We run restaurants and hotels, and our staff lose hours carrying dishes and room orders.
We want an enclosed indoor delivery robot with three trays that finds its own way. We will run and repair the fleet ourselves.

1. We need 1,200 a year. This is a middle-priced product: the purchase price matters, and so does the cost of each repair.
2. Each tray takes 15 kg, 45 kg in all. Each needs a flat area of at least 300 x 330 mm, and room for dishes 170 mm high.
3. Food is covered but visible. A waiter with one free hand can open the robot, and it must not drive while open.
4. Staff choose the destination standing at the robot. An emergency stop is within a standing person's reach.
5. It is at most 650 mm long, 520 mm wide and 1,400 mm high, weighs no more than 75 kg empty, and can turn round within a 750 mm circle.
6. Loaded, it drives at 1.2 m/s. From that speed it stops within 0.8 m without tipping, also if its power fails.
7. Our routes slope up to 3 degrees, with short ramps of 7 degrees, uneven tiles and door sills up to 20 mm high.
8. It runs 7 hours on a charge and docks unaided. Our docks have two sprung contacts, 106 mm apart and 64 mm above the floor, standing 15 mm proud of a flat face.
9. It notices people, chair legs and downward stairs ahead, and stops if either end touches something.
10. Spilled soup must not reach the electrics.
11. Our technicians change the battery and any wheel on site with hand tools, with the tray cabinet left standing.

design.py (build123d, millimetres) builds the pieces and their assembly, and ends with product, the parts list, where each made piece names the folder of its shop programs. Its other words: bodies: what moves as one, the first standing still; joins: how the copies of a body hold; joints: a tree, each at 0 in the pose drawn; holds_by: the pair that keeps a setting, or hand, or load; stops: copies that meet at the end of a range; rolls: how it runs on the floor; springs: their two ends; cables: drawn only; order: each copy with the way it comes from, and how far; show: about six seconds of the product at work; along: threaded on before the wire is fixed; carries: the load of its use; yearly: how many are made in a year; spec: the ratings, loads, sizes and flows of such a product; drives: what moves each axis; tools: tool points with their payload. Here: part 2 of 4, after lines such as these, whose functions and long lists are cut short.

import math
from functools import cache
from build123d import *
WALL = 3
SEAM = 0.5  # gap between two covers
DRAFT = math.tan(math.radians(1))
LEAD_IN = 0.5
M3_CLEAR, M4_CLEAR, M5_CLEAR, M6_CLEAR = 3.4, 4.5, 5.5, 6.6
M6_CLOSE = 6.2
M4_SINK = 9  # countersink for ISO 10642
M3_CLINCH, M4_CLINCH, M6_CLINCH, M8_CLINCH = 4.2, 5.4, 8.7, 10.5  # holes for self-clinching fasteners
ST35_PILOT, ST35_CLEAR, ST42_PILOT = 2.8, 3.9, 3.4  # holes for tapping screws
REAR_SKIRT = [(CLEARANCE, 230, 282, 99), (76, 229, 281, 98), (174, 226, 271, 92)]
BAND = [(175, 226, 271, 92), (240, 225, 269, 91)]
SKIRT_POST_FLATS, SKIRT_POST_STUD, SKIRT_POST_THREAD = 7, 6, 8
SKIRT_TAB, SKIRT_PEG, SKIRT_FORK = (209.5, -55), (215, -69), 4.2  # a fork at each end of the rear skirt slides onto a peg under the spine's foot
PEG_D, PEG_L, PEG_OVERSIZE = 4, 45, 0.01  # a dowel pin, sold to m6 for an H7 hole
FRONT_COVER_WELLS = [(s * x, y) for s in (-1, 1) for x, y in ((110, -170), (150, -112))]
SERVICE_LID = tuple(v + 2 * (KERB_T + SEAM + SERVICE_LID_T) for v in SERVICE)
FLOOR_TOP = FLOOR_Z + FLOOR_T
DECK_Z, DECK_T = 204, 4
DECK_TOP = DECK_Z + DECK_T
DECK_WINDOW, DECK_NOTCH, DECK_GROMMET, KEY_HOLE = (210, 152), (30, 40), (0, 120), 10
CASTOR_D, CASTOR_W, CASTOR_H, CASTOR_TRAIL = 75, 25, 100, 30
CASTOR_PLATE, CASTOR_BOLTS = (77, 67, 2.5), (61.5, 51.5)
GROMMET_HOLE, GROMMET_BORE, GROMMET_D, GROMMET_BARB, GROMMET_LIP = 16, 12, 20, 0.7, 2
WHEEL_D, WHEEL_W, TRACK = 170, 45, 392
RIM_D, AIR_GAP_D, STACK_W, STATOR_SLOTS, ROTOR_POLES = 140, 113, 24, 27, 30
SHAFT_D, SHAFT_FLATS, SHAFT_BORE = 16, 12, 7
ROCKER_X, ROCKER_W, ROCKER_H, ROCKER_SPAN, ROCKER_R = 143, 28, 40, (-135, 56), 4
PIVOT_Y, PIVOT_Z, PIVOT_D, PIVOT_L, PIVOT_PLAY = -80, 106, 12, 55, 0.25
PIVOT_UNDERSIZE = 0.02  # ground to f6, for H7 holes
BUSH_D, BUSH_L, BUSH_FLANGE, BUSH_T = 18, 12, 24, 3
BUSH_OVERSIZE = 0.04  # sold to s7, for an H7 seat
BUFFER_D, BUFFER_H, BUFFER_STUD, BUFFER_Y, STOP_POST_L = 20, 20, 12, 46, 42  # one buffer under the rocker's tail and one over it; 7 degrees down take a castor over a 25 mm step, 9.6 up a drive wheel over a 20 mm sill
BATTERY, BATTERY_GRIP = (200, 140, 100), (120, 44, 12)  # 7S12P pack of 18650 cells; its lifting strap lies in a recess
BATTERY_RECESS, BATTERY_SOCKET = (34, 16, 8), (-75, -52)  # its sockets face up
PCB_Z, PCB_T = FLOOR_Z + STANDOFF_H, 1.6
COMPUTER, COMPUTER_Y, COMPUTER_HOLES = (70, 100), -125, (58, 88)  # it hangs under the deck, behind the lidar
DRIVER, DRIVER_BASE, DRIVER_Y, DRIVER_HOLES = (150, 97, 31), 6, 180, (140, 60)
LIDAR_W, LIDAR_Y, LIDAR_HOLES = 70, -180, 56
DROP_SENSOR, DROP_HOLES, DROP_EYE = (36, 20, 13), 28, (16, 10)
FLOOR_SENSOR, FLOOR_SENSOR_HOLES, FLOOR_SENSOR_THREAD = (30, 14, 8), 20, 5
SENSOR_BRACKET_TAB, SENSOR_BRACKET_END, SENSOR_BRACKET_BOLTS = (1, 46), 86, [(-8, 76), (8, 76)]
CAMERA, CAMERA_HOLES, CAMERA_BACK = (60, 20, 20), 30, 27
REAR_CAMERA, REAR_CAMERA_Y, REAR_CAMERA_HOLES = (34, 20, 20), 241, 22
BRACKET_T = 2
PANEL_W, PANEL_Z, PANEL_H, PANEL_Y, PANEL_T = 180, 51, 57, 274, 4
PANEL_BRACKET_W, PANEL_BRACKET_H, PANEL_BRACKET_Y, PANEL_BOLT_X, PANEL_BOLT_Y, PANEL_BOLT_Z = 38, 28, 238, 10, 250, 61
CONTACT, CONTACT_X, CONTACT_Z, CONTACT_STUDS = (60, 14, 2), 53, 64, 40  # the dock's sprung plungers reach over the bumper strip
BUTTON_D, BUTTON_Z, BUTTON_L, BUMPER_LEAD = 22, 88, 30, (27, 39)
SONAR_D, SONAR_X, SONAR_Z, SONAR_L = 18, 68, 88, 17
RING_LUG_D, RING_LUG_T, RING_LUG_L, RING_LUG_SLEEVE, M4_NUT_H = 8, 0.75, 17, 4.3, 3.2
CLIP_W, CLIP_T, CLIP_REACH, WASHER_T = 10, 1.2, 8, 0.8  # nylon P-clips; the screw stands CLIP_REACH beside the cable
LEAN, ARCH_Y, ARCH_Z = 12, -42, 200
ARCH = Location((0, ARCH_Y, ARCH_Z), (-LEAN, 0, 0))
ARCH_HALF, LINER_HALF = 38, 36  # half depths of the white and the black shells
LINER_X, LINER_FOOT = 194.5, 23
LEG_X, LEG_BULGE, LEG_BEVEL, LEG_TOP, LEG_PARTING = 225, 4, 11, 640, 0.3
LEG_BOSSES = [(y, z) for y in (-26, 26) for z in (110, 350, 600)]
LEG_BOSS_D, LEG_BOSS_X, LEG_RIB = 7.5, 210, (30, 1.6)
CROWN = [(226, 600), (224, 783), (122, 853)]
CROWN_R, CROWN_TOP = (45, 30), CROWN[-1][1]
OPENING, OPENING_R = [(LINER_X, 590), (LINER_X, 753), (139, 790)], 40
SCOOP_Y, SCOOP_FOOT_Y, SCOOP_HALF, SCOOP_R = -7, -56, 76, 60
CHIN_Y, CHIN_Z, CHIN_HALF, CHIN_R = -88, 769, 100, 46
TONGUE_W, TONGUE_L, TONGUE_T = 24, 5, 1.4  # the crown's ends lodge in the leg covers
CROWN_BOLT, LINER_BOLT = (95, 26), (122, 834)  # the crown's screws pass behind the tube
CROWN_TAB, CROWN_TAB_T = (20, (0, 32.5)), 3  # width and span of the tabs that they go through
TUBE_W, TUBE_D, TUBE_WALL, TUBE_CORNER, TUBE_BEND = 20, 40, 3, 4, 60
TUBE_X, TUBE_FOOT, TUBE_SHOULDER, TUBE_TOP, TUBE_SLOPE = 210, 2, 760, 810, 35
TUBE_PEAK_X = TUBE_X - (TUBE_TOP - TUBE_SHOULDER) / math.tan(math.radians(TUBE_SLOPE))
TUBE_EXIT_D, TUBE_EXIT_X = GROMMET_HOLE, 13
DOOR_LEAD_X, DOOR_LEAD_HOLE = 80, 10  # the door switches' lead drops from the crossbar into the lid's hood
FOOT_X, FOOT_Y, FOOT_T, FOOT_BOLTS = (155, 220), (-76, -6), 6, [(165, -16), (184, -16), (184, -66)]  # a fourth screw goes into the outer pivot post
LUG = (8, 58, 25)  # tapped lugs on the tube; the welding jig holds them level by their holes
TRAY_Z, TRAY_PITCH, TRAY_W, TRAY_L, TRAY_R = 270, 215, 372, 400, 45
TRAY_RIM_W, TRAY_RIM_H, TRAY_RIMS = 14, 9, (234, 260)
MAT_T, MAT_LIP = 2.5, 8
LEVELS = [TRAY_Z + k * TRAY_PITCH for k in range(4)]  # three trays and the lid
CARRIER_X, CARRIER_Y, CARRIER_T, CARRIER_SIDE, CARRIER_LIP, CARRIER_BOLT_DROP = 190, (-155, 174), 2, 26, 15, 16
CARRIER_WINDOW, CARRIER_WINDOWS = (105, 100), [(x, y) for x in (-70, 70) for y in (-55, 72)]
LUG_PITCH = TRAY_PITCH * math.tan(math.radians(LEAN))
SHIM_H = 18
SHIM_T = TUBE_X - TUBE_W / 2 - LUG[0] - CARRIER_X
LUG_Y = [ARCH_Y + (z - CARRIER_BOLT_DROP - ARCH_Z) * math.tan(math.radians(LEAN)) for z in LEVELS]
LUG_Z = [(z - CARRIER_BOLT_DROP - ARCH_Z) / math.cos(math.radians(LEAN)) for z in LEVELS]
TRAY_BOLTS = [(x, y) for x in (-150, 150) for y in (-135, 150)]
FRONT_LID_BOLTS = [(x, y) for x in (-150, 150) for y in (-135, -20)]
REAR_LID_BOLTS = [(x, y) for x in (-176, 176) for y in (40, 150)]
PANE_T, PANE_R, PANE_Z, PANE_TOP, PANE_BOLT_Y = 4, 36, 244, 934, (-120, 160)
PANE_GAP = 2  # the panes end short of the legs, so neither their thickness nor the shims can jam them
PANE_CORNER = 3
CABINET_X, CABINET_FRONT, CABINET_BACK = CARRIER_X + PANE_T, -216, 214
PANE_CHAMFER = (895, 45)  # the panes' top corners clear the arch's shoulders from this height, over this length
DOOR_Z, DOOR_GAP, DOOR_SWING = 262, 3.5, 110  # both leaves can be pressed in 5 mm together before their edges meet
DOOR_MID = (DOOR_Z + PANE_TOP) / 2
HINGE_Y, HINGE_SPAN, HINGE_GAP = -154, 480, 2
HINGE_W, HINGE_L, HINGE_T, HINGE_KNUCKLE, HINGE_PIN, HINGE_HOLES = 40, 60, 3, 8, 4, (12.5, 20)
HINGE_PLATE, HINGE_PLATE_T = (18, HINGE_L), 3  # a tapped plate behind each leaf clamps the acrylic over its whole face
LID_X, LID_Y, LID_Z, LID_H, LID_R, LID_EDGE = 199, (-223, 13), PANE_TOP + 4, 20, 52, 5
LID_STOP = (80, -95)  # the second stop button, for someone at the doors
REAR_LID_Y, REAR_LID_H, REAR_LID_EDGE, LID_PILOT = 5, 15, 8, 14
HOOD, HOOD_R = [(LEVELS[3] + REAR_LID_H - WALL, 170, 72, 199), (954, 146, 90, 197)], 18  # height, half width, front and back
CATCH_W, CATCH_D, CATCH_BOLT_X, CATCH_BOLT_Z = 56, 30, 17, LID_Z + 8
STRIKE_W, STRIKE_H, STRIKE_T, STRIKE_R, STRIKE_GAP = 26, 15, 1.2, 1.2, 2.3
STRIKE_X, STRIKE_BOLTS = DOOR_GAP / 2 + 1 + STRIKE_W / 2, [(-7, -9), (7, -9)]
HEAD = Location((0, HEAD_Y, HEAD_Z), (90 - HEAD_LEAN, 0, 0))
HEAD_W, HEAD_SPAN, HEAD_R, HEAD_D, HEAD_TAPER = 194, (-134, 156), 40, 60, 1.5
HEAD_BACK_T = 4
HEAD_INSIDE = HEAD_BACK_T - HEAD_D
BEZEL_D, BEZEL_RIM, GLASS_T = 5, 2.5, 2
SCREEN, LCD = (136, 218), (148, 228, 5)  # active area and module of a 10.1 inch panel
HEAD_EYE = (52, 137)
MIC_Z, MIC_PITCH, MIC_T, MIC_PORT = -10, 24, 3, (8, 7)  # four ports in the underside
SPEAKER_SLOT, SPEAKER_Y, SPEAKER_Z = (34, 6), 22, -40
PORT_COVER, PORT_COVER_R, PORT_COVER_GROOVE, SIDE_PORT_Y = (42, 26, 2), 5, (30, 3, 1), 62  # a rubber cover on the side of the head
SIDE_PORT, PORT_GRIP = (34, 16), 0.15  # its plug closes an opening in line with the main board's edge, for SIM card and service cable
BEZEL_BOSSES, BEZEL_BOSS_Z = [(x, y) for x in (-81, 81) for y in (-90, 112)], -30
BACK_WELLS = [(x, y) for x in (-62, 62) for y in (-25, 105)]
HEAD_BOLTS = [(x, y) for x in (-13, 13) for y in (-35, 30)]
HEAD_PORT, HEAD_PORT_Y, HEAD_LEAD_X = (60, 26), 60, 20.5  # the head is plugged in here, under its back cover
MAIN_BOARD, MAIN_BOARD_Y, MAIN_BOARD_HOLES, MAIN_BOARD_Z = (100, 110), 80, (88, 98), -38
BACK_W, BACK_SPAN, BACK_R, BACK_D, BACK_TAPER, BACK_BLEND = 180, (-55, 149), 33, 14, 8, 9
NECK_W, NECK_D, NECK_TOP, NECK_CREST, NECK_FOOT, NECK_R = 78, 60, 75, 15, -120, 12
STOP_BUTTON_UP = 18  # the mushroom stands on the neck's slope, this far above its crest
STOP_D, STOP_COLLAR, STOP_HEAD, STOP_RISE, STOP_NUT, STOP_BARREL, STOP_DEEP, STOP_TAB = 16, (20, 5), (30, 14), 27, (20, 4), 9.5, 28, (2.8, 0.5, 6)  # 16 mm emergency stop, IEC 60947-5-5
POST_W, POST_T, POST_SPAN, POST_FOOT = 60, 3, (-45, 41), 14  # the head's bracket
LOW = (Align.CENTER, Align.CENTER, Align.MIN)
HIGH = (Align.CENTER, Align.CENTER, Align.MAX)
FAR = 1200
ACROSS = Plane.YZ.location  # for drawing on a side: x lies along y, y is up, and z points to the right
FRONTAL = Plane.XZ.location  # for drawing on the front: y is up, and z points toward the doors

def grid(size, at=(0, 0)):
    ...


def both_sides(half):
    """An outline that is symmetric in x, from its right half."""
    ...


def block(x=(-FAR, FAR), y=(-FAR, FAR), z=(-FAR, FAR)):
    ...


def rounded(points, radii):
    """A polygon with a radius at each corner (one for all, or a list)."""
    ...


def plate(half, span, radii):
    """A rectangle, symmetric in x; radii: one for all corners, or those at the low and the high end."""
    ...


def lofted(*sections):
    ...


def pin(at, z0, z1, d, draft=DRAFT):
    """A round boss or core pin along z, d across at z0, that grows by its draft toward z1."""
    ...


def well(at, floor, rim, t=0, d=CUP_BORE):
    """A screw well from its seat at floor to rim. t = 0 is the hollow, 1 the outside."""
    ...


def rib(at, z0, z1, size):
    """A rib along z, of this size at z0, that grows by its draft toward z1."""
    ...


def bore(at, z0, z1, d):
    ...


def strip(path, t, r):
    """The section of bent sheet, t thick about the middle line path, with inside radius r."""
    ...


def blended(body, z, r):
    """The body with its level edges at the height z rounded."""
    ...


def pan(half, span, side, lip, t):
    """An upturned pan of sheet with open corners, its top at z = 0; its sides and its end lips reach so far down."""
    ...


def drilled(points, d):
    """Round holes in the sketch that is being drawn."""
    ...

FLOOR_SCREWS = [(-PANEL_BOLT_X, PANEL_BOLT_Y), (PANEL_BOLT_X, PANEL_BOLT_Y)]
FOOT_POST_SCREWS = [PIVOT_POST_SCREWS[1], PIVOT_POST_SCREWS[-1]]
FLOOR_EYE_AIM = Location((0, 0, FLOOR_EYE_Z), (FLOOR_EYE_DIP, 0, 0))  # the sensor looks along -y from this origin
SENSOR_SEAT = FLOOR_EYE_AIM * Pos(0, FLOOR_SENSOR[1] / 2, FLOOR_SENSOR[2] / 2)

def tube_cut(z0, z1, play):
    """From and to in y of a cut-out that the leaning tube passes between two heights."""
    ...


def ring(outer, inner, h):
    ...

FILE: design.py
def make_sensor_bracket():
    """Hangs a floor sensor under the deck."""
    tip, knee = ((FLOOR_EYE_AIM * Pos(0, y, (FLOOR_SENSOR[2] + BRACKET_T) / 2)).position for y in SENSOR_BRACKET_TAB)
    mid = DECK_Z - BRACKET_T / 2
    section = strip([(tip.Y, tip.Z), (knee.Y, knee.Z), (knee.Y, mid), (SENSOR_BRACKET_END, mid)], BRACKET_T, BRACKET_T)
    with BuildPart() as bracket:
        extrude(Plane.YZ * section, FLOOR_SENSOR[0] / 2, both=True)
        add([bore(p, DECK_Z - BRACKET_T, DECK_Z, M4_CLEAR) for p in SENSOR_BRACKET_BOLTS], mode=Mode.SUBTRACT)
        add([SENSOR_SEAT * bore(p, -1, BRACKET_T + 1, M3_CLEAR) for p in pair(FLOOR_SENSOR_HOLES)], mode=Mode.SUBTRACT)
    return bracket.part


PANEL = Plane((0, PANEL_Y, 0), (-1, 0, 0), (0, 1, 0)).location  # the service panel's inner face; y is the height
PANEL_BOLTS = [(s * PANEL_BOLT_X, PANEL_BOLT_Z) for s in (-1, 1)]
STUDS = [(s * CONTACT_X + k * CONTACT_STUDS / 2, CONTACT_Z) for s in (-1, 1) for k in (-1, 1)]
SONARS = [(s * SONAR_X, SONAR_Z) for s in (-1, 1)]


def make_panel_bracket():
    low, web = FLOOR_TOP + BRACKET_T / 2, PANEL_Y - BRACKET_T / 2
    section = strip([(PANEL_BRACKET_Y, low), (web, low), (web, FLOOR_TOP + PANEL_BRACKET_H)], BRACKET_T, BRACKET_T)
    with BuildPart() as bracket:
        extrude(Plane.YZ * section, PANEL_BRACKET_W / 2, both=True)
        add([bore(p, FLOOR_TOP, FLOOR_TOP + BRACKET_T, M4_CLEAR) for p in FLOOR_SCREWS], mode=Mode.SUBTRACT)
        add([PANEL * bore(p, -BRACKET_T, 0, M4_CLINCH) for p in PANEL_BOLTS], mode=Mode.SUBTRACT)
    return bracket.part


def make_service_panel():
    """Insulates the charging contacts, and holds the power button and the two sonars."""
    with BuildPart() as panel:
        with BuildSketch():
            add(plate(PANEL_W / 2, (PANEL_Z, PANEL_Z + PANEL_H), 6))
            drilled([*PANEL_BOLTS, *STUDS], M4_CLEAR)
            drilled([(0, BUTTON_Z)], BUTTON_D + 0.2)
            drilled(SONARS, SONAR_D + 0.2)
        extrude(amount=PANEL_T)
    return panel.part


def make_charging_contact():
    with BuildPart() as contact:
        with BuildSketch():
            SlotOverall(*CONTACT[:2])
            drilled([(-CONTACT_STUDS / 2, 0), (CONTACT_STUDS / 2, 0)], 4)
        extrude(amount=CONTACT[2])
    return contact.part


# ================================================================ spine frame
def make_spine_tube():
    with BuildPart() as tube:
        with BuildLine(Plane.XZ) as path:
            FilletPolyline(*both_sides([(TUBE_X, TUBE_FOOT), (TUBE_X, TUBE_SHOULDER), (TUBE_PEAK_X, TUBE_TOP)]), radius=TUBE_BEND)
        with BuildSketch(Plane((TUBE_X, 0, TUBE_FOOT))):
            RectangleRounded(TUBE_W, TUBE_D, TUBE_CORNER)
            RectangleRounded(TUBE_W - 2 * TUBE_WALL, TUBE_D - 2 * TUBE_WALL, TUBE_CORNER - TUBE_WALL, mode=Mode.SUBTRACT)
        sweep(path=path.line)
        add(bore((DOOR_LEAD_X, 0), TUBE_TOP - TUBE_W, TUBE_TOP, TUBE_EXIT_D), mode=Mode.SUBTRACT)
        add([bore((s * TUBE_EXIT_X, 0), TUBE_TOP, TUBE_TOP + TUBE_W, TUBE_EXIT_D) for s in (-1, 1)], mode=Mode.SUBTRACT)
    return tube.part


def make_spine_foot():
    (x0, x1), (y0, y1), (n0, n1), inner = FOOT_X, FOOT_Y, tube_cut(DECK_TOP, DECK_TOP + FOOT_T, 0.1), TUBE_X - TUBE_W / 2 - 0.1
    with BuildPart() as foot:
        with BuildSketch():
            add(rounded([(x0, y0), (x1, y0), (x1, n0), (inner, n0), (inner, n1), (x1, n1), (x1, y1), (x0, y1)], [5, 3, 0, 2, 2, 0, 3, 5]))
            drilled([*FOOT_BOLTS, FOOT_POST_SCREWS[1]], M6_CLEAR)
            drilled([SKIRT_PEG], PEG_D)
        extrude(amount=FOOT_T / 2, both=True)
    return foot.part


def make_crown_tab():
    """Welded on top of the crossbar; it carries the crown's screw outside the tube, away from the leads."""
    with BuildPart() as tab:
        with BuildSketch():
            add(plate(CROWN_TAB[0] / 2, CROWN_TAB[1], 2))
            drilled([(0, CROWN_BOLT[1])], M4_CLEAR)
        extrude(amount=CROWN_TAB_T)
    return tab.part


LUG_HOLES = [(s * LUG_PITCH / 2 * math.cos(math.radians(LEAN)), s * LUG_PITCH / 2 * math.sin(math.radians(LEAN))) for s in (-1, 1)]  # level when the arch leans


def make_tray_lug():
    with BuildPart() as lug:
        with BuildSketch(Plane.YZ):
            Rectangle(*LUG[1:])
            drilled(LUG_HOLES, 6)
        extrude(amount=LUG[0] / 2, both=True)
    return lug.part


ARCH_IN_HEAD = HEAD.inverse() * ARCH


def make_head_bracket():
    """A channel on the crossbar; the head is screwed to its web."""
    web, cheek = -HEAD_D - POST_T / 2, POST_W / 2 - POST_T / 2
    section = strip([(-cheek, -150), (-cheek, web), (cheek, web), (cheek, -150)], POST_T, POST_T)
    feet = [(ARCH_IN_HEAD * Pos(0, y, TUBE_TOP + TUBE_W / 2)).position for y in (-POST_FOOT, POST_FOOT)]
    low, high = POST_SPAN
    side = [(high, 1 - HEAD_D), (low, 1 - HEAD_D), (low, -HEAD_D - 10), *((p.Y, p.Z) for p in feet), (low + 5, -HEAD_D - 51), (high - 45, -HEAD_D - 44), (high, -HEAD_D - 20)]
    with BuildPart() as bracket:
        extrude(Plane.XZ * section, 150, both=True)
        extrude(Plane.YZ * rounded(side, [0, 0, 0, 0, 0, 0, 10, 6]), POST_W, both=True, mode=Mode.INTERSECT)
        add([bore(p, -HEAD_D - POST_T, -HEAD_D, M4_CLEAR) for p in HEAD_BOLTS], mode=Mode.SUBTRACT)
    return bracket.part


# ================================================================ arch covers
def liner_body(t):
    """The black channel inside a leg, or what lies t inside it; it opens toward +x."""
    outer = TUBE_X + TUBE_W / 2 + t
    span = (LINER_FOOT - t, LEG_TOP + t)
    return ACROSS * lofted(Pos(0, 0, LINER_X + t) * plate(LINER_HALF - 0.5 - t, span, 0), Pos(0, 0, outer) * plate(LINER_HALF - t, span, 0))


def lug_window(z):
    return block((CARRIER_X, TUBE_X), (-LUG[1] / 2 - SEAM, LUG[1] / 2 + SEAM), (z - LUG[2] / 2 - 4, z + LUG[2] / 2 + 4))


def make_leg_liner():
    with BuildPart() as liner:
        add(liner_body(0))
        fillet(liner.edges().filter_by(Axis.Z).group_by(Axis.X)[0], 2)
        add(liner_body(WALL), mode=Mode.SUBTRACT)
        add([ACROSS * rib((0, z), TUBE_X - TUBE_W / 2, LINER_X + WALL, LEG_RIB) for y, z in LEG_BOSSES if y > 0])  # ribs that bear on the tube
        add([ACROSS * pin(p, LEG_BOSS_X, LINER_X + WALL, LEG_BOSS_D) for p in LEG_BOSSES])
        add([ACROSS * pin(p, LINER_X, LEG_BOSS_X, ST35_CLEAR, DRAFT / 2) for p in LEG_BOSSES], mode=Mode.SUBTRACT)
        add([lug_window(z) for z in LUG_Z[:3]], mode=Mode.SUBTRACT)
    return liner.part


def leg_cover_body(t):
    """The white side of the right leg, or what lies t inside it. Its foot stands level on the band."""
    slope = math.tan(math.radians(LEAN))
    foot = (BAND[1][0] + SEAM - ARCH_Z) / math.cos(math.radians(LEAN))

    def outline(x, inset):
        half = ARCH_HALF - inset
        return Pos(0, 0, x) * rounded([(half, foot + inset + half * slope), (half, LEG_TOP - inset), (-half, LEG_TOP - inset), (-half, foot + inset - half * slope)], 0)
    return ACROSS * lofted(outline(TUBE_X + TUBE_W / 2 + LEG_PARTING - t / WALL, t), outline(LEG_X - 0.7 * t, 0.2 + t), outline(LEG_X + LEG_BULGE - t, LEG_BEVEL + 0.2 * t))


CROWN_END_X = CROWN[0][0] + (CROWN[1][0] - CROWN[0][0]) * (LEG_TOP + SEAM - CROWN[0][1]) / (CROWN[1][1] - CROWN[0][1]) - WALL  # inside of the crown's lower end


def tongue_notch():
    return ACROSS * rib((0, LEG_TOP), CROWN_END_X + TONGUE_T + 0.2, TUBE_X, (TONGUE_W + 1, 2 * TONGUE_L + 8))


def make_right_leg_cover():
    inside = LEG_X + LEG_BULGE - WALL
    with BuildPart() as cover:
        add(leg_cover_body(0))
        add([leg_cover_body(WALL), tongue_notch()], mode=Mode.SUBTRACT)
        add([ACROSS * rib((0, z), TUBE_X + TUBE_W / 2, inside, LEG_RIB) for y, z in LEG_BOSSES if y > 0])  # ribs that bear on the tube
        add([ACROSS * pin(p, LEG_BOSS_X, inside + 0.5, LEG_BOSS_D - 1) for p in LEG_BOSSES])
        add([ACROSS * pin(p, inside - 1, LEG_BOSS_X, ST35_PILOT - 0.1, DRAFT / 2) for p in LEG_BOSSES], mode=Mode.SUBTRACT)
    return cover.part


def make_left_leg_cover():
    with BuildPart() as cover:
        add(make_right_leg_cover())
        mirror(about=Plane.YZ, mode=Mode.REPLACE)
    return cover.part


def shrunk(face, t):
    return Face(face.outer_wire().offset_2d(-t, kind=Kind.INTERSECTION)) if t else face


def crown_body(t):
    """The crown's outline, or what lies t inside it, run far to the front and the back."""
    outline = shrunk(rounded(both_sides(CROWN), [0, *CROWN_R, *CROWN_R[::-1], 0]), t)
    return FRONTAL * Solid.extrude(Pos(0, 0, -150) * outline, (0, 0, 300))


def scoop(t):
    """The trough that the head stands in, or all within t of it."""
    floor = Plane((0, SCOOP_Y, CROWN_TOP), (1, 0, 0), (0, SCOOP_Y - SCOOP_FOOT_Y, CROWN_TOP - CHIN_Z + WALL))
    depth = floor.to_local_coords(Vector(0, -LINER_HALF, CROWN_TOP)).Y  # its sides run through the peaks
    section = rounded(both_sides([(SCOOP_HALF, 0), (SCOOP_HALF + 4 * (CROWN[2][0] - SCOOP_HALF), 4 * depth)]), [SCOOP_R, 0, 0, SCOOP_R])
    return floor.location * Solid.extrude(Pos(0, 0, -250) * shrunk(section, -t), (0, 0, 400))


def behind_chin():
    return Plane((0, -LINER_HALF, CROWN_TOP), (1, 0, 0), (0, CROWN_TOP - CHIN_Z, CHIN_Y + LINER_HALF)).location * block(z=(0, FAR))


def chin(t):
    """The trough where it levels out under the head, or all within t of it."""
    flare = (CROWN[2][0] + 2 - CHIN_HALF) / (CROWN_TOP - CHIN_Z)
    section = rounded(both_sides([(CHIN_HALF, CHIN_Z), (CHIN_HALF + 200 * flare, CHIN_Z + 200)]), [CHIN_R, 0, 0, CHIN_R])
    return scoop(t) & FRONTAL * Solid.extrude(Pos(0, 0, -150) * shrunk(section, -t), (0, 0, 300))


def crown_depth():
    return ACROSS * Solid.extrude(Pos(0, 0, -300) * rounded(both_sides([(ARCH_HALF, LEG_TOP + SEAM), (LINER_HALF, CROWN_TOP + 1)]), 0), (0, 0, 600))


def crown_hatch():
    return lofted(*(Pos(0, 0, CHIN_Z + z) * plate(POST_W / 2 + play, (-43 - play, POST_FOOT + 2 + play), 1) for z, play in ((0, 0.4), (120, 1.6))))


CROWN_BOLTS = [(s * CROWN_BOLT[0], CROWN_BOLT[1]) for s in (-1, 1)]


def make_crown():
    """The white top of the arch, with the chin that juts out under the head."""
    seat = TUBE_TOP + TUBE_W / 2 + CROWN_TAB_T
    with BuildPart() as crown:
        add(crown_body(0))
        add([crown_body(WALL), scoop(0)], mode=Mode.SUBTRACT)
        add(crown_depth(), mode=Mode.INTERSECT)
        add((chin(WALL) - chin(0)) & crown_body(0) & behind_chin())
        add([rib((s * (CROWN_END_X + TONGUE_T / 2), 0), LEG_TOP + SEAM - TONGUE_L, LEG_TOP + SEAM, (TONGUE_T - 0.2, TONGUE_W)) for s in (-1, 1)])
        add(crown_hatch(), mode=Mode.SUBTRACT)
        add([pin(p, seat, CROWN_TOP - WALL, 8) for p in CROWN_BOLTS])
        add([pin(p, CROWN_TOP - WALL, seat, ST42_PILOT - 0.3, DRAFT / 2) for p in CROWN_BOLTS], mode=Mode.SUBTRACT)
    return crown.part


def opening(t):
    """The arch's opening through the front half, or all within t of it. It widens toward the face."""
    outline = rounded(both_sides(OPENING), [0, OPENING_R, OPENING_R, OPENING_R, OPENING_R, 0])
    return FRONTAL * lofted(shrunk(outline, -t), Pos(0, 0, LINER_HALF) * shrunk(outline, -t - 0.6))


def crown_liner_notches(side):
    """Room for the top lugs, and half of the door lead's hole: on the right (1) in the front liner, on the left (-1) in the rear one."""
    lugs = [FRONTAL * rib((s * (CARRIER_X + TUBE_X) / 2, LUG_Z[3]), LUG[1] / 2 + SEAM, -1, (TUBE_X - CARRIER_X, LUG[2] + 3)) for s in (-1, 1)]
    return [*lugs, bore((side * DOOR_LEAD_X, 0), OPENING[2][1] - 5, OPENING[2][1] + 8, DOOR_LEAD_HOLE)]


def crown_liner(side):
    """A black face of the crown with its half of the opening's lining."""
    with BuildPart() as liner:
        add(crown_body(WALL + 0.3) & block(y=(-LINER_HALF, WALL - LINER_HALF)))
        add(opening(WALL))
        add([opening(0), block(z=(-FAR, LEG_TOP + SEAM))], mode=Mode.SUBTRACT)
        add([FRONTAL * rib((s * LINER_BOLT[0], TUBE_TOP - 6), TUBE_D / 2, LINER_HALF - WALL, (1.6, 16)) for s in (-1, 1)])  # ribs that bear on the tube
        add(crown_liner_notches(side), mode=Mode.SUBTRACT)
    return liner.part


LINER_BOLTS = [(s * LINER_BOLT[0], LINER_BOLT[1]) for s in (-1, 1)]
LINER_SEAT = 14  # the front liner's bosses meet the rear liner's wells this far before the middle


def make_front_crown_liner():
    with BuildPart() as liner:
        add(crown_liner(1))
        add(scoop(WALL + 0.3), mode=Mode.SUBTRACT)
        add([FRONTAL * pin(p, LINER_SEAT, LINER_HALF - WALL, 7.5) for p in LINER_BOLTS])
        add([FRONTAL * pin(p, LINER_HALF - WALL, LINER_SEAT, ST42_PILOT - 0.2, DRAFT / 2) for p in LINER_BOLTS], mode=Mode.SUBTRACT)
    return liner.part


def make_rear_crown_liner():
    """Drawn like the front one; it is fitted turned half round."""
    with BuildPart() as liner:
        add(crown_liner(-1))
        add([FRONTAL * well(p, -LINER_SEAT, LINER_HALF, 1) for p in LINER_BOLTS])
        add([FRONTAL * well(p, -LINER_SEAT, LINER_HALF) for p in LINER_BOLTS], mode=Mode.SUBTRACT)
        add([FRONTAL * bore(p, -LINER_SEAT, 0, M4_CLEAR) for p in LINER_BOLTS], mode=Mode.SUBTRACT)
    return liner.part


# ================================================================ trays and cabinet
def carrier(windows, size, r):
    """A steel pan between the legs. One row of close holes in its sides suits all levels of the leaning arch."""
    with BuildPart() as steel:
        add(pan(CARRIER_X, CARRIER_Y, CARRIER_SIDE, CARRIER_LIP, CARRIER_T))
        with BuildSketch():
            with Locations(*windows):
                RectangleRounded(*size, r)
            with Locations(*sorted({*TRAY_BOLTS, *FRONT_LID_BOLTS, *REAR_LID_BOLTS})):
                Circle(M4_CLINCH / 2)
        extrude(amount=-CARRIER_T, mode=Mode.SUBTRACT)
        with BuildSketch(Plane.YZ):
            with Locations(*((LUG_Y[0] + (k - 0.5) * LUG_PITCH, -CARRIER_BOLT_DROP) for k in range(len(LEVELS) + 1))):
                Circle(M6_CLOSE / 2)
            with Locations(*((y, -CARRIER_BOLT_DROP) for y in PANE_BOLT_Y)):
                Circle(M4_CLINCH / 2)
        extrude(amount=CARRIER_X, both=True, mode=Mode.SUBTRACT)
    return steel.part


def make_tray_carrier():
    return carrier(CARRIER_WINDOWS, CARRIER_WINDOW, 15)


def make_bottom_carrier():
    """Battery and power board pass its window, and a straight driver lies in it to reach the carrier's own screws."""
    with BuildPart() as steel:
        add(carrier([(0, 0)], [v + 2 for v in SERVICE_LID], 5))
        with Locations(*FRONT_COVER_WELLS[1::2]):  # the front cover's screws pass here
            Hole(KEY_HOLE / 2 + 1)
    return steel.part


def make_carrier_shim():
    """Fills the gap that lets a carrier slide in between its lugs; it is picked from 1 to 3 mm to suit the welded arch."""
    with BuildPart() as shim:
        with BuildSketch():
            RectangleRounded(LUG[1], SHIM_H, 3)
            drilled(pair(LUG_PITCH), M6_CLEAR)
        extrude(amount=SHIM_T / 2, both=True)
    return shim.part


TRAY_RIM_PLACES = [(Location((0, s * (TRAY_L - TRAY_RIM_W) / 2)), TRAY_RIMS[0]) for s in (-1, 1)] + [(Location((s * (TRAY_W - TRAY_RIM_W) / 2, 0), 90), TRAY_RIMS[1]) for s in (-1, 1)]


def tray_rims(t):
    """The four raised strips in the middle of the tray's edges, or what lies t inside them."""
    def outline(length, z, inset):
        return Pos(0, 0, z) * plate(length / 2 - inset, (inset - TRAY_RIM_W / 2, TRAY_RIM_W / 2 - inset), 0)
    return [place * lofted(outline(length, 0 if t else WALL, t), outline(length, TRAY_RIM_H - t, t + 1)) for place, length in TRAY_RIM_PLACES]


def make_tray():
    with BuildPart() as tray:
        with BuildSketch():
            RectangleRounded(TRAY_W, TRAY_L, TRAY_R)
        extrude(amount=WALL)
        add(tray_rims(0))
        add(tray_rims(WALL), mode=Mode.SUBTRACT)
        with Locations(*((*p, WALL) for p in TRAY_BOLTS)):
            CounterSinkHole(M4_CLEAR / 2, M4_SINK / 2, counter_sink_angle=90)
    return tray.part


def make_tray_mat():
    """Lies between the tray's rims, and turns up at its corners."""
    with BuildPart() as mat:
        add(lofted(plate(TRAY_W / 2, (-TRAY_L / 2, TRAY_L / 2), TRAY_R), Pos(0, 0, MAT_LIP) * plate(TRAY_W / 2 - 0.3, (0.3 - TRAY_L / 2, TRAY_L / 2 - 0.3), TRAY_R - 0.3)))
        add(lofted(*(Pos(0, 0, z) * plate(TRAY_W / 2 - t, (t - TRAY_L / 2, TRAY_L / 2 - t), TRAY_R - t) for z, t in ((MAT_T, 7), (MAT_LIP, 2.5)))), mode=Mode.SUBTRACT)
        add([place * block((-length / 2 - SEAM, length / 2 + SEAM), (-TRAY_RIM_W / 2 - SEAM, TRAY_RIM_W / 2 + SEAM), (0, MAT_LIP)) for place, length in TRAY_RIM_PLACES], mode=Mode.SUBTRACT)
    return mat.part


def hinge_holes(side):
    """Holes of the leaves on one side of the pin, as y and height from the doors' middle."""
    return [(HINGE_Y + side * HINGE_HOLES[0], i * HINGE_SPAN / 2 + j * HINGE_HOLES[1]) for i in (-1, 1) for j in (-1, 1)]

def make_door():
    """The right leaf, about its middle height; turned over, it is the left one."""
    front, side = CABINET_FRONT + PANE_T / 2, CABINET_X - PANE_T / 2
    section = strip([(DOOR_GAP / 2, front), (side, front), (side, HINGE_Y - HINGE_GAP / 2)], PANE_T, PANE_R)
    with BuildPart() as door:
        extrude(section, (PANE_TOP - DOOR_Z) / 2, both=True)
        fillet(door.edges().filter_by(Axis.Y).group_by(Axis.X)[0], PANE_CORNER)
        add([ACROSS * bore(p, CARRIER_X - 1, CABINET_X, M3_CLEAR) for p in hinge_holes(-1)], mode=Mode.SUBTRACT)
    return door.part


def make_hinge_plate():
    with BuildPart() as backing:
        with BuildSketch():
            RectangleRounded(*HINGE_PLATE, 4)
            drilled([(0, s * HINGE_HOLES[1]) for s in (-1, 1)], 3)
        extrude(amount=HINGE_PLATE_T)
    return backing.part


def leg_edge(z, side):
    """Where a pane ends beside the leg's liner at this height; side -1 is the front."""
    return ARCH_Y + (z - ARCH_Z) * math.tan(math.radians(LEAN)) + side * (LINER_HALF + PANE_GAP) / math.cos(math.radians(LEAN))


def make_side_pane():
    front, (knee, cut) = HINGE_Y + HINGE_GAP / 2, PANE_CHAMFER
    with BuildPart() as pane:
        with BuildSketch():
            add(rounded([(front, PANE_Z), (leg_edge(PANE_Z, -1), PANE_Z), (leg_edge(knee, -1), knee), (leg_edge(knee, -1) - cut, PANE_TOP), (front, PANE_TOP)], PANE_CORNER))
            drilled([(y, DOOR_MID + z) for y, z in hinge_holes(1)], M3_CLEAR)
            drilled([(PANE_BOLT_Y[0], z - CARRIER_BOLT_DROP) for z in LEVELS], M6_CLEAR)
        extrude(amount=PANE_T)
    return pane.part


def make_back_pane():
    back, side, top = CABINET_BACK - PANE_T / 2, CABINET_X - PANE_T / 2, LEVELS[3] + REAR_LID_H
    knee, cut = PANE_CHAMFER
    section = strip([(-side, -50), (-side, back), (side, back), (side, -50)], PANE_T, PANE_R)
    outline = rounded([(leg_edge(PANE_Z, 1), PANE_Z), (CABINET_BACK + 1, PANE_Z), (CABINET_BACK + 1, top), (leg_edge(knee, 1) + cut / 2, top), (leg_edge(knee, 1), knee)], [PANE_CORNER, 0, 0, PANE_CORNER, PANE_CORNER])
    with BuildPart() as pane:
        extrude(section, FAR, both=True)
        extrude(Plane.YZ * outline, 250, both=True, mode=Mode.INTERSECT)
        add([ACROSS * bore((PANE_BOLT_Y[1], z - CARRIER_BOLT_DROP), -250, 250, M6_CLEAR) for z in LEVELS], mode=Mode.SUBTRACT)
    return pane.part


def lid_body(half, span, radii, z, h, edge, t):
    """An upturned pan with draft and a rounded top edge, or what lies t inside it."""
    def outline(height, inset):
        return Pos(0, 0, height) * plate(half - inset, (span[0] + inset, span[1] - inset), tuple(r - inset for r in radii))
    with BuildPart() as body:
        extrude(outline(z, t), h - t, taper=1)
        fillet(body.edges().group_by(Axis.Z)[-1], edge - t)
    return body.part


def front_lid_body(t):
    return lid_body(LID_X, LID_Y, (LID_R, LID_EDGE + 1), LID_Z, LID_H, LID_EDGE, t)


def rear_lid_body(t):
    """A low pan with a hood that closes the gap under the crown."""
    with BuildPart() as hood:
        add(lofted(*(Pos(0, 0, z - t * k) * plate(half - t * (1.3 - 0.9 * k), (front + t, back - t), HOOD_R - t) for k, (z, half, front, back) in enumerate(HOOD))))
        fillet(hood.edges().group_by(Axis.Z)[-1], LID_EDGE - t)
    return lid_body(CARRIER_X - SEAM, (REAR_LID_Y, CABINET_BACK - PANE_T - SEAM), (REAR_LID_EDGE + 2, PANE_R - SEAM), LEVELS[3], REAR_LID_H, REAR_LID_EDGE, t) + hood.part


def lid(body, roof, bolts):
    with BuildPart() as shell:
        add(body(0))
        add(body(WALL), mode=Mode.SUBTRACT)
        add([pin(p, LEVELS[3], roof, 8.5) for p in bolts])
        add([pin(p, roof, LEVELS[3], ST42_PILOT - 0.2, DRAFT / 2) for p in bolts], mode=Mode.SUBTRACT)
        if roof - LEVELS[3] > LID_PILOT:  # a tall boss grips with its upper end only
            add([pin(p, roof - LID_PILOT, LEVELS[3], 4.8, DRAFT / 2) for p in bolts], mode=Mode.SUBTRACT)
    return shell.part


CATCH_BOLTS = [(s * CATCH_BOLT_X, CATCH_BOLT_Z) for s in (-1, 1)]


def make_front_lid():
    with BuildPart() as cover:
        add(lid(front_lid_body, LID_Z + LID_H - WALL, FRONT_LID_BOLTS))
        add([FRONTAL * bore(p, -LID_Y[0] - 6, -LID_Y[0], M3_CLEAR) for p in CATCH_BOLTS], mode=Mode.SUBTRACT)
        add(bore(LID_STOP, LID_Z, LID_Z + LID_H + 1, STOP_D + 0.2), mode=Mode.SUBTRACT)
    return cover.part


HOOD_HOLE = (DOOR_LEAD_X, ARCH_Y + (HOOD[1][0] - ARCH_Z) * math.tan(math.radians(LEAN)))


def lid_notch():
    """The leads of the doors and the lid's stop leave the rear lid here, under the front one."""
    section = rounded(both_sides([(5.2, LEVELS[3] - 1), (5, LEVELS[3] + 6)]), [0, 2, 2, 0])
    return Solid.extrude(Plane.XZ.offset(1 - REAR_LID_Y) * Pos(DOOR_LEAD_X, 0) * section, (0, WALL + 2, 0))


def make_rear_lid():
    with BuildPart() as cover:
        add(lid(rear_lid_body, LEVELS[3] + REAR_LID_H - WALL, REAR_LID_BOLTS))
        add([bore(HOOD_HOLE, HOOD[1][0] - WALL, HOOD[1][0], DOOR_LEAD_HOLE), lid_notch()], mode=Mode.SUBTRACT)
    return cover.part


STRIKE_FRONT = -PANE_T / 2 - STRIKE_GAP - STRIKE_T


def strike_clip():
    front, back, top = STRIKE_FRONT + STRIKE_T / 2, (PANE_T + STRIKE_T) / 2, STRIKE_R + STRIKE_T / 2
    section = strip([(front, -STRIKE_H), (front, top), (back, top), (back, -STRIKE_H)], STRIKE_T, STRIKE_R)
    with BuildPart() as clip:
        extrude(Plane.YZ * section, STRIKE_W / 2, both=True)
    return clip.part


def make_door_strike():
    """A steel clip over the door's top edge, for the magnet. Its rear leg is taped on, and two screws in its front leg pinch the door against it."""
    with BuildPart() as strike:
        add(strike_clip())
        add([FRONTAL * bore(p, 0, -STRIKE_FRONT, 3) for p in STRIKE_BOLTS], mode=Mode.SUBTRACT)
    return strike.part


# ================================================================ head
def head_outline(z, inset):
    return Pos(0, 0, z) * plate(HEAD_W / 2 - inset, (HEAD_SPAN[0] + inset, HEAD_SPAN[1] - inset), HEAD_R - inset)


def make_bezel():
    """The pale rim round the glass, with the ledge that the glass is taped to."""
    with BuildPart() as bezel:
        add(lofted(head_outline(-BEZEL_D, 0), head_outline(0, 0.3)))
        extrude(head_outline(0, BEZEL_RIM), -GLASS_T, mode=Mode.SUBTRACT)
        add([pin(p, BEZEL_BOSS_Z, -BEZEL_D, 7) for p in BEZEL_BOSSES])
        add([pin(p, -BEZEL_D, BEZEL_BOSS_Z, ST35_PILOT - 0.3, DRAFT / 2) for p in BEZEL_BOSSES], mode=Mode.SUBTRACT)
        with BuildSketch():
            RectangleRounded(LCD[0] + 2, LCD[1] + 2, 1)
            with Locations(HEAD_EYE):
                Circle(4.5)
        extrude(amount=-BEZEL_D, mode=Mode.SUBTRACT)
    return bezel.part


def head_body(t):
    with BuildPart() as body:
        extrude(head_outline(-BEZEL_D, t), t * HEAD_BACK_T / WALL + BEZEL_D - HEAD_D, taper=HEAD_TAPER)
        fillet(body.edges().group_by(Axis.Z)[0], WALL + 1 - t)
    return body.part


def speaker_slot(side, reach):
    with BuildPart() as slot:
        with BuildSketch(Plane((side * (HEAD_W / 2 - 6), SPEAKER_Y, SPEAKER_Z), (0, 1, 0), (side, 0, 0))):
            SlotOverall(*SPEAKER_SLOT)
        extrude(amount=reach, taper=-1)
    return slot.part


def side_port(side, reach):
    with BuildPart() as port:
        with BuildSketch(Plane((side * (HEAD_W / 2 - 6), SIDE_PORT_Y, SPEAKER_Z), (0, 1, 0), (side, 0, 0))):
            RectangleRounded(*SIDE_PORT, PORT_COVER_R - 1)
        extrude(amount=reach)
    return port.part


def make_port_cover():
    with BuildPart() as cover:
        with BuildSketch():
            RectangleRounded(*PORT_COVER[:2], PORT_COVER_R)
        extrude(amount=PORT_COVER[2], taper=5)
        fillet(cover.edges().group_by(Axis.Z)[-1], 1)
        with BuildSketch():
            RectangleRounded(*(v + 2 * PORT_GRIP for v in SIDE_PORT), PORT_COVER_R - 1 + PORT_GRIP)
            offset(amount=-PORT_COVER[2], mode=Mode.SUBTRACT)
        extrude(amount=-WALL - 1)
        chamfer(cover.edges().group_by(Axis.Z)[0], LEAD_IN)
        with BuildSketch(Plane.XY.offset(PORT_COVER[2])):
            SlotOverall(*PORT_COVER_GROOVE[:2])
        extrude(amount=-PORT_COVER_GROOVE[2], taper=10, mode=Mode.SUBTRACT)
    return cover.part


HEAD_SLOPE = math.tan(math.radians(HEAD_TAPER))
PORT_COVERS = [Plane((s * (HEAD_W / 2 + (SPEAKER_Z + BEZEL_D) * HEAD_SLOPE), SIDE_PORT_Y, SPEAKER_Z), (0, 1, 0), (s, 0, -HEAD_SLOPE)).location for s in (-1, 1)]
MIC_WALL = Location((0, HEAD_SPAN[0] + WALL - (MIC_Z + BEZEL_D) * HEAD_SLOPE, MIC_Z), (HEAD_TAPER - 90, 0, 0))


def mic_ports():
    """Notches in the shell's rim, which the bezel closes to ports."""
    wide, deep = MIC_PORT
    section = rounded(both_sides([(wide / 2, -BEZEL_D - deep), (wide / 2 + 0.3, 1 - BEZEL_D)]), [2, 0, 0, 2])
    return [Solid.extrude(Plane.XZ.offset(1 - HEAD_SPAN[0]) * Pos((k - 1.5) * MIC_PITCH, 0) * section, (0, WALL + 2, 0)) for k in range(4)]


MAIN_BOARD_BOSSES = grid(MAIN_BOARD_HOLES, (0, MAIN_BOARD_Y))
SHELL_BOSS_Z = -HEAD_D + 14


def make_head_shell():
    inside = HEAD_INSIDE
    with BuildPart() as shell:
        add(head_body(0))
        add(head_body(WALL), mode=Mode.SUBTRACT)
        add([well(p, BEZEL_BOSS_Z, -HEAD_D, 1) for p in BEZEL_BOSSES])
        add([well(p, BEZEL_BOSS_Z, -HEAD_D) for p in BEZEL_BOSSES], mode=Mode.SUBTRACT)
        add([bore(p, BEZEL_BOSS_Z, -HEAD_D, ST35_CLEAR) for p in BEZEL_BOSSES], mode=Mode.SUBTRACT)
        for points, pilot in ((HEAD_BOLTS, ST42_PILOT), (BACK_WELLS, ST35_PILOT)):
            add([pin(p, SHELL_BOSS_Z, inside, pilot + 4.6) for p in points])
            add([pin(p, -HEAD_D, SHELL_BOSS_Z, pilot - 0.1, DRAFT / 2) for p in points], mode=Mode.SUBTRACT)
        add([pin(p, MAIN_BOARD_Z, inside, 6.5) for p in MAIN_BOARD_BOSSES])
        add([pin(p, inside, MAIN_BOARD_Z, 2.2, DRAFT / 2) for p in MAIN_BOARD_BOSSES], mode=Mode.SUBTRACT)
        add([*(cut(s, 8) for cut in (speaker_slot, side_port) for s in (-1, 1)), *mic_ports()], mode=Mode.SUBTRACT)
        with BuildSketch(Plane((0, HEAD_PORT_Y, -HEAD_D))):
            RectangleRounded(*HEAD_PORT, 4)
        extrude(amount=HEAD_BACK_T, taper=-1, mode=Mode.SUBTRACT)
    return shell.part


def back_body(t):
    """The white back of the head with its neck, or what lies t inside them."""
    def dish(z, inset):
        return Pos(0, 0, z) * plate(BACK_W / 2 - inset, (BACK_SPAN[0] + inset, BACK_SPAN[1] - inset), BACK_R - inset)

    def neck(z, top, inset):
        return Pos(0, 0, z) * plate(NECK_W / 2 - inset, (NECK_FOOT - 40, top), NECK_R - t)
    back, crest = t - HEAD_D - BACK_D, t - HEAD_D - NECK_D
    return blended(lofted(dish(-HEAD_D, 1.15 * t), dish(back, BACK_TAPER + 0.6 * t)), back, BACK_BLEND - t) + \
        blended(lofted(neck(-HEAD_D, NECK_TOP - math.sqrt(2) * t, t), neck(crest, NECK_CREST + t - math.sqrt(2) * t, 2 + t)), crest, BACK_BLEND - t)


def under_neck():
    """The crown, half a millimetre larger: the neck is trimmed to it."""
    return [ARCH_IN_HEAD * ((crown_body(-SEAM) - scoop(-SEAM)) & block((-60, 60), (-60, 150))), Location((0, NECK_FOOT, -HEAD_D), (-5, 0, 0)) * block(y=(-FAR, 0))]


STOP_SEAT = Plane((0, NECK_CREST + STOP_BUTTON_UP, STOP_BUTTON_UP - HEAD_D - NECK_D), (1, 0, 0), (0, NECK_D, NECK_CREST - NECK_TOP)).location


def head_back_moulding():
    outside = -HEAD_D - BACK_D
    with BuildPart() as back:
        add(back_body(0))
        add(back_body(WALL), mode=Mode.SUBTRACT)
        add(under_neck(), mode=Mode.SUBTRACT)
        add([well(p, -HEAD_D, outside, 1) for p in BACK_WELLS])
        add([well(p, -HEAD_D, outside) for p in BACK_WELLS], mode=Mode.SUBTRACT)
        add([bore(p, -HEAD_D, outside, ST35_CLEAR) for p in BACK_WELLS], mode=Mode.SUBTRACT)
    return back.part


def make_head_back():
    with BuildPart() as back:
        add(head_back_moulding())
        add(STOP_SEAT * bore((0, 0), -WALL - 1, 1, STOP_D + 0.2), mode=Mode.SUBTRACT)
    return back.part


# ================================================================ bought units
def make_motor_stator():
    """The hub motor's flatted hollow shaft, spider and slotted stack. The shaft runs along z, inboard end down."""
    inboard, shoulder = TRACK / 2 - ROCKER_X + ROCKER_W / 2, TRACK / 2 - ROCKER_X - ROCKER_W / 2
    with BuildPart() as stator:
        with BuildSketch():
            Circle(AIR_GAP_D / 2 - 0.6)
            Circle(30, mode=Mode.SUBTRACT)
            with PolarLocations(47, STATOR_SLOTS):
                Rectangle(20, 4, mode=Mode.SUBTRACT)
        extrude(amount=STACK_W / 2, both=True)
        Cylinder(31, 4)
        add([bore((0, 0), -inboard, 19, SHAFT_D), bore((0, 0), -shoulder, -23, 22), bore((0, 0), -9, 9, 22)])
        add([block(x=sorted((s * SHAFT_FLATS / 2, s * SHAFT_D)), z=(-inboard, -shoulder)) for s in (-1, 1)], mode=Mode.SUBTRACT)
        add(bore((0, 0), -inboard, 0, SHAFT_BORE), mode=Mode.SUBTRACT)
    return stator.part


def make_motor_rotor():
    """The rim with its magnets, and the two side covers that hold the bearings."""
    half, rim = WHEEL_W / 2, RIM_D / 2
    with BuildPart() as rotor:
        with BuildSketch(Plane.XZ):
            Polygon((9, -half), (24, -half), (28, 3 - half), (rim - 6, 3 - half), (rim - 4, -half), (rim, -half), (rim, half), (rim - 4, half), (rim - 6, half - 3), (28, half - 3), (24, half), (0, half),
                    (0, 19.5), (17.6, 19.5), (17.6, 9), (21, 9), (21, 16), (AIR_GAP_D / 2 + 3, 16), (AIR_GAP_D / 2 + 3, -16), (21, -16), (21, -9), (17.6, -9), (17.6, -19.5), (9, -19.5), align=None)
        revolve(axis=Axis.Z)
        with PolarLocations(AIR_GAP_D / 2 + 2, ROTOR_POLES):
            Box(4, 9, STACK_W)
    return rotor.part


def make_motor_encoder():
    """The ring board on the spider, with three blocks for the encoder's head and the Hall sensors."""
    with BuildPart() as encoder:
        add(ring(56, 26, PCB_T))
        with Locations((0, 0, PCB_T)), PolarLocations(22, 3):
            Box(6, 8, 3, align=LOW)
    return encoder.part


def make_motor_bearing():
    return ring(35, SHAFT_D, 10)


def make_tyre():
    with BuildPart() as tyre:
        add(ring(WHEEL_D, RIM_D, WHEEL_W).moved(Pos(0, 0, -WHEEL_W / 2)))
        fillet(tyre.edges().filter_by(GeomType.CIRCLE).sort_by(SortBy.RADIUS)[-2:], 8)
        add([Pos(0, 0, z - 1) * ring(WHEEL_D, WHEEL_D - 4, 2) for z in (-7, 7)], mode=Mode.SUBTRACT)
    return tyre.part


def make_castor_plate():
    with BuildPart() as top:
        with BuildSketch():
            RectangleRounded(*CASTOR_PLATE[:2], 6)
            drilled(grid(CASTOR_BOLTS), 8.2)
        extrude(amount=-CASTOR_PLATE[2])
        with Locations((0, 0, -CASTOR_PLATE[2])):
            Cone(23, 18, 4, align=HIGH)  # upper ball race
        add([bore((0, 0), -14.2, -3, 10), bore((0, 0), -16.5, -14.2, 14)])  # king pin, riveted under the fork
    return top.part


CASTOR_AXLE = Location((0, -CASTOR_TRAIL, CASTOR_D / 2 - CASTOR_H), (0, 90, 0))


def make_castor_fork():
    top = -11.5
    with BuildPart() as fork:
        with BuildSketch(Plane.XZ):
            with Locations((0, top - CASTOR_H)):
                RectangleRounded(37, 2 * CASTOR_H, 6)
                RectangleRounded(32, 2 * CASTOR_H - 5, 3.5, mode=Mode.SUBTRACT)
        extrude(amount=CASTOR_D, both=True)
        extrude(Plane.YZ * rounded([(25, top), (-25, top), (-CASTOR_TRAIL - 13, -74), (-CASTOR_TRAIL + 7, -74), (25, top - 9)], [0, 0, 8, 8, 0]), CASTOR_D, both=True, mode=Mode.INTERSECT)
        with Locations((0, 0, top)):
            Cone(25, 23, 4.9, align=LOW)  # lower ball race
        add(bore((0, 0), -20, 0, 10.2), mode=Mode.SUBTRACT)
        add([CASTOR_AXLE * bore((0, 0), -20, 20, 8), *(CASTOR_AXLE * bore((0, 0), s * 18.5, s * 23.5, 13) for s in (-1, 1))])
    return fork.part


def make_castor_wheel():
    with BuildPart() as wheel:
        Cylinder(CASTOR_D / 2, CASTOR_W)
        fillet(wheel.edges().filter_by(GeomType.CIRCLE), 4)
        add([bore((0, 0), s * 5, s * CASTOR_W, 52) for s in (-1, 1)], mode=Mode.SUBTRACT)
        Cylinder(9, 31.6)
        Hole(4.1)
    return wheel.part


def make_bush():
    with BuildPart() as bush:
        Cylinder(BUSH_FLANGE / 2, BUSH_T, align=LOW)
        Cylinder((BUSH_D + BUSH_OVERSIZE) / 2, BUSH_L - BUSH_T, align=HIGH)
        Hole(PIVOT_D / 2 + 0.015)
    return bush.part


def make_pivot_pin():
    with BuildPart() as shaft:
        Cylinder((PIVOT_D - PIVOT_UNDERSIZE) / 2, PIVOT_L)
        chamfer(shaft.edges().filter_by(GeomType.CIRCLE), LEAD_IN)
    return shaft.part


def make_skirt_peg():
    with BuildPart() as peg:
        Cylinder((PEG_D + PEG_OVERSIZE) / 2, PEG_L, align=LOW)
        chamfer(peg.edges().filter_by(GeomType.CIRCLE), LEAD_IN)
    return peg.part


def make_buffer():
    """A rubber cylinder, bonded to a plate with a stud."""
    with BuildPart() as buffer:
        Cylinder(BUFFER_D / 2, BUFFER_H, align=LOW)
        Cylinder(3, BUFFER_STUD, align=HIGH)
    return buffer.part


def grommet(t):
    with BuildPart() as part:
        add([bore((0, 0), 0, GROMMET_LIP, GROMMET_D), bore((0, 0), -t, 0, GROMMET_HOLE), bore((0, 0), -t - GROMMET_LIP, -t, GROMMET_HOLE + 2 * GROMMET_BARB)])
        Hole(GROMMET_BORE / 2)
    return part.part


def make_grommet():
    return grommet(DECK_T)


def make_spine_grommet():
    return grommet(TUBE_WALL)


def cased(size, edge):
    with BuildPart() as case:
        Box(*size, align=LOW)
        fillet(case.edges().filter_by(Axis.Z), edge)
    return case.part


def tapped_unit(shape, points, d, depth):
    """A bought unit with tapped holes in the face that it stands on."""
    with BuildPart() as unit:
        add(shape)
        add([bore(p, 0, depth, d) for p in points], mode=Mode.SUBTRACT)
    return unit.part


def tapped(points, d, pitch, depth):
    return [{"male": False, "d": d, "pitch": pitch, "from": [*p, 0], "to": [*p, depth]} for p in points]


def pair(pitch):
    return [(-pitch / 2, 0), (pitch / 2, 0)]


def make_battery():
    with BuildPart() as battery:
        add(cased(BATTERY, 6))
        with Locations((*BATTERY_SOCKET, BATTERY[2])):
            Box(*BATTERY_RECESS, align=HIGH, mode=Mode.SUBTRACT)
        with Locations((0, 0, BATTERY[2])):
            Box(*BATTERY_GRIP, align=HIGH, mode=Mode.SUBTRACT)
            Box(BATTERY_GRIP[0], BATTERY_GRIP[1] / 2, 2, align=HIGH)
    return battery.part


def p_clip(d):
    """A nylon P-clip, closed: the cable runs along y, the screw stands at +x."""
    with BuildPart() as clip:
        with BuildSketch(Plane.XZ):
            Rectangle(d / 2 + CLIP_REACH + CLIP_W / 2, 2 * CLIP_T, align=(Align.MIN, Align.MIN))
            with Locations((0, d / 2 + CLIP_T)):
                Circle(d / 2 + CLIP_T)
                Circle(d / 2, mode=Mode.SUBTRACT)
        extrude(amount=CLIP_W / 2, both=True)
        add(bore((d / 2 + CLIP_REACH, 0), 0, 2 * CLIP_T, 4.4), mode=Mode.SUBTRACT)
    return clip.part


def make_ring_terminal():
    """The wire leaves along y."""
    with BuildPart() as terminal:
        with BuildSketch():
            Circle(RING_LUG_D / 2)
            Rectangle(3.3, RING_LUG_D, align=(Align.CENTER, Align.MIN))
            Circle(2.15, mode=Mode.SUBTRACT)
        extrude(amount=RING_LUG_T)
        add(FRONTAL * bore((0, 1.65), -RING_LUG_L, -7, RING_LUG_SLEEVE))
    return terminal.part


def make_wheel_driver():
    with BuildPart() as driver:
        Box(*DRIVER[:2], DRIVER_BASE, align=LOW)
        Box(DRIVER[0] - 22, DRIVER[1], DRIVER[2], align=LOW)
        with Locations((0, 12, DRIVER[2])), GridLocations(8, 1, 15, 1):
            Box(4, DRIVER[1] - 24, 6, align=HIGH, mode=Mode.SUBTRACT)  # fins
        with Locations((0, 8 - DRIVER[1] / 2, DRIVER[2])), GridLocations(30, 1, 4, 1):
            Box(24, 10, 4, align=LOW)  # plugs: left motor, supply, CAN, right motor
    return tapped_unit(driver.part, grid(DRIVER_HOLES), 4, DRIVER_BASE)


def module(size, holes, sink, plugs):
    """A bought computer board: its heat sink and plugs stand on the top side."""
    with BuildPart() as board:
        with BuildSketch():
            RectangleRounded(*size, 3)
            drilled(grid(holes), 3.2)
        extrude(amount=PCB_T)
        with Locations((0, 0, PCB_T)):
            Box(*sink[:2], 3, align=LOW)
            with GridLocations(sink[0] / 8, 1, 8, 1):
                Box(1.5, *sink[1:], align=LOW)
        with Locations(*((*p, PCB_T) for p in plugs)):
            Box(10, 9, 8, align=LOW)
    return board.part


COMPUTER_PLUGS = [(x, y) for y in (-42, 42) for x in (-14, 0, 14)]
MAIN_BOARD_PLUGS = [(x, y) for y in (-46, 46) for x in (-30, -15, 0, 15, 30)]


def make_computer():
    return module(COMPUTER, COMPUTER_HOLES, (52, 56, 18), COMPUTER_PLUGS)


def make_main_board():
    with BuildPart() as board:
        add(module(MAIN_BOARD, MAIN_BOARD_HOLES, (48, 44, 10), MAIN_BOARD_PLUGS))
        with Locations(*((s * HEAD_LEAD_X, HEAD_PORT_Y - MAIN_BOARD_Y) for s in (-1, 1))):
            Box(10, 9, 8, align=HIGH)  # the sockets for supply and Ethernet face the port in the shell's back
    return board.part


def make_lidar():
    with BuildPart() as lidar:
        add(cased((LIDAR_W, LIDAR_W, 18), 8))
        Cylinder(31, 40, align=LOW)  # its window; the beam lies 24 up, and sweeps about 190 degrees of the door side through the slot
        fillet(lidar.edges().group_by(Axis.Z)[-1], 4)
    return tapped_unit(lidar.part, grid((LIDAR_HOLES, LIDAR_HOLES)), 3, 7)


def make_drop_sensor():
    return tapped_unit(cased(DROP_SENSOR, 3), pair(DROP_HOLES), 3, 7)


def make_floor_sensor():
    with BuildPart() as sensor:
        add(cased(FLOOR_SENSOR, 3))
        add(FRONTAL * bore((0, FLOOR_SENSOR[2] / 2), FLOOR_SENSOR[1] / 2 - 0.5, FLOOR_SENSOR[1], 5), mode=Mode.SUBTRACT)  # its eye
    return tapped_unit(sensor.part, pair(FLOOR_SENSOR_HOLES), 3, FLOOR_SENSOR_THREAD)


def make_depth_camera():
    with BuildPart() as camera:
        add(cased(CAMERA, 6))
        add([bore((x, 0), CAMERA[2] - 1, CAMERA[2], 10) for x in (-17, 0, 17)], mode=Mode.SUBTRACT)
    return tapped_unit(camera.part, pair(CAMERA_HOLES), 3, 7)


def make_rear_camera():
    with BuildPart() as camera:
        add(cased(REAR_CAMERA, 3))
        add(FRONTAL * bore((0, REAR_CAMERA[2] / 2), -REAR_CAMERA[1] / 2 - 12, 0, 14))
    return tapped_unit(camera.part, pair(REAR_CAMERA_HOLES), 3, 7)


def barrel(head, d, depth):
    """A unit for a round hole in a panel: a low head on a threaded barrel."""
    with BuildPart() as unit:
        Cylinder(head / 2, 2.2, align=LOW)
        chamfer(unit.edges().group_by(Axis.Z)[-1], 1)
        Cylinder(d / 2, 16, align=HIGH)
        Cylinder(d / 2 - 2, depth, align=HIGH)
        add(Pos(0, 0, 1.6) * ring(d - 4, d - 5, 1), mode=Mode.SUBTRACT)
    return unit.part


def make_push_button():
    return barrel(25, BUTTON_D, BUTTON_L)


def make_stop_button():
    """The emergency stop's collar and threaded barrel; its contact block clips on behind the nut."""
    with BuildPart() as body:
        Cylinder(STOP_COLLAR[0] / 2, STOP_COLLAR[1], align=LOW)
        fillet(body.edges().group_by(Axis.Z)[-1], 1.2)
        Cylinder(STOP_D / 2, STOP_BARREL, align=HIGH)
        add(bore((0, 0), 0, STOP_COLLAR[1], STOP_D - 2.7), mode=Mode.SUBTRACT)
    return body.part


def make_stop_mushroom():
    with BuildPart() as mushroom:
        add(bore((0, 0), STOP_RISE - STOP_HEAD[1], STOP_RISE, STOP_HEAD[0]))
        fillet(mushroom.edges().group_by(Axis.Z)[-1], STOP_HEAD[1] / 2)
        fillet(mushroom.edges().group_by(Axis.Z)[0], 1.5)
        add(bore((0, 0), STOP_COLLAR[1] - 1, STOP_RISE - STOP_HEAD[1], STOP_D - 3))
    return mushroom.part


def make_stop_contacts():
    with BuildPart() as contacts:
        with BuildSketch(Plane.XY.offset(-STOP_BARREL)):
            RectangleRounded(STOP_COLLAR[0], STOP_COLLAR[0], 2)
        extrude(amount=STOP_BARREL - STOP_DEEP)
        with Locations((0, 0, -STOP_DEEP)), GridLocations(9, 13, 2, 2):
            Box(*STOP_TAB, align=HIGH)
    return contacts.part


def make_sonar():
    return barrel(22, SONAR_D, SONAR_L)


def hex_nut(d, flats, h, insert=0):
    with BuildPart() as nut:
        with BuildSketch():
            RegularPolygon(flats / 2, 6, major_radius=False)
        extrude(amount=h)
        if insert:
            Cylinder(flats / 2 - 0.2, h + insert, align=LOW)
        Hole(d / 2)
    return nut.part


def make_skirt_post():
    """A hexagon standoff; its stud points down from z = 0."""
    length = DECK_Z - REAR_SKIRT[-1][0]
    with BuildPart() as post:
        with BuildSketch():
            RegularPolygon(SKIRT_POST_FLATS / 2, 6, major_radius=False)
        extrude(amount=length)
        Cylinder(2, SKIRT_POST_STUD, align=HIGH)
        add(bore((0, 0), length - SKIRT_POST_THREAD, length, 4), mode=Mode.SUBTRACT)
    return post.part
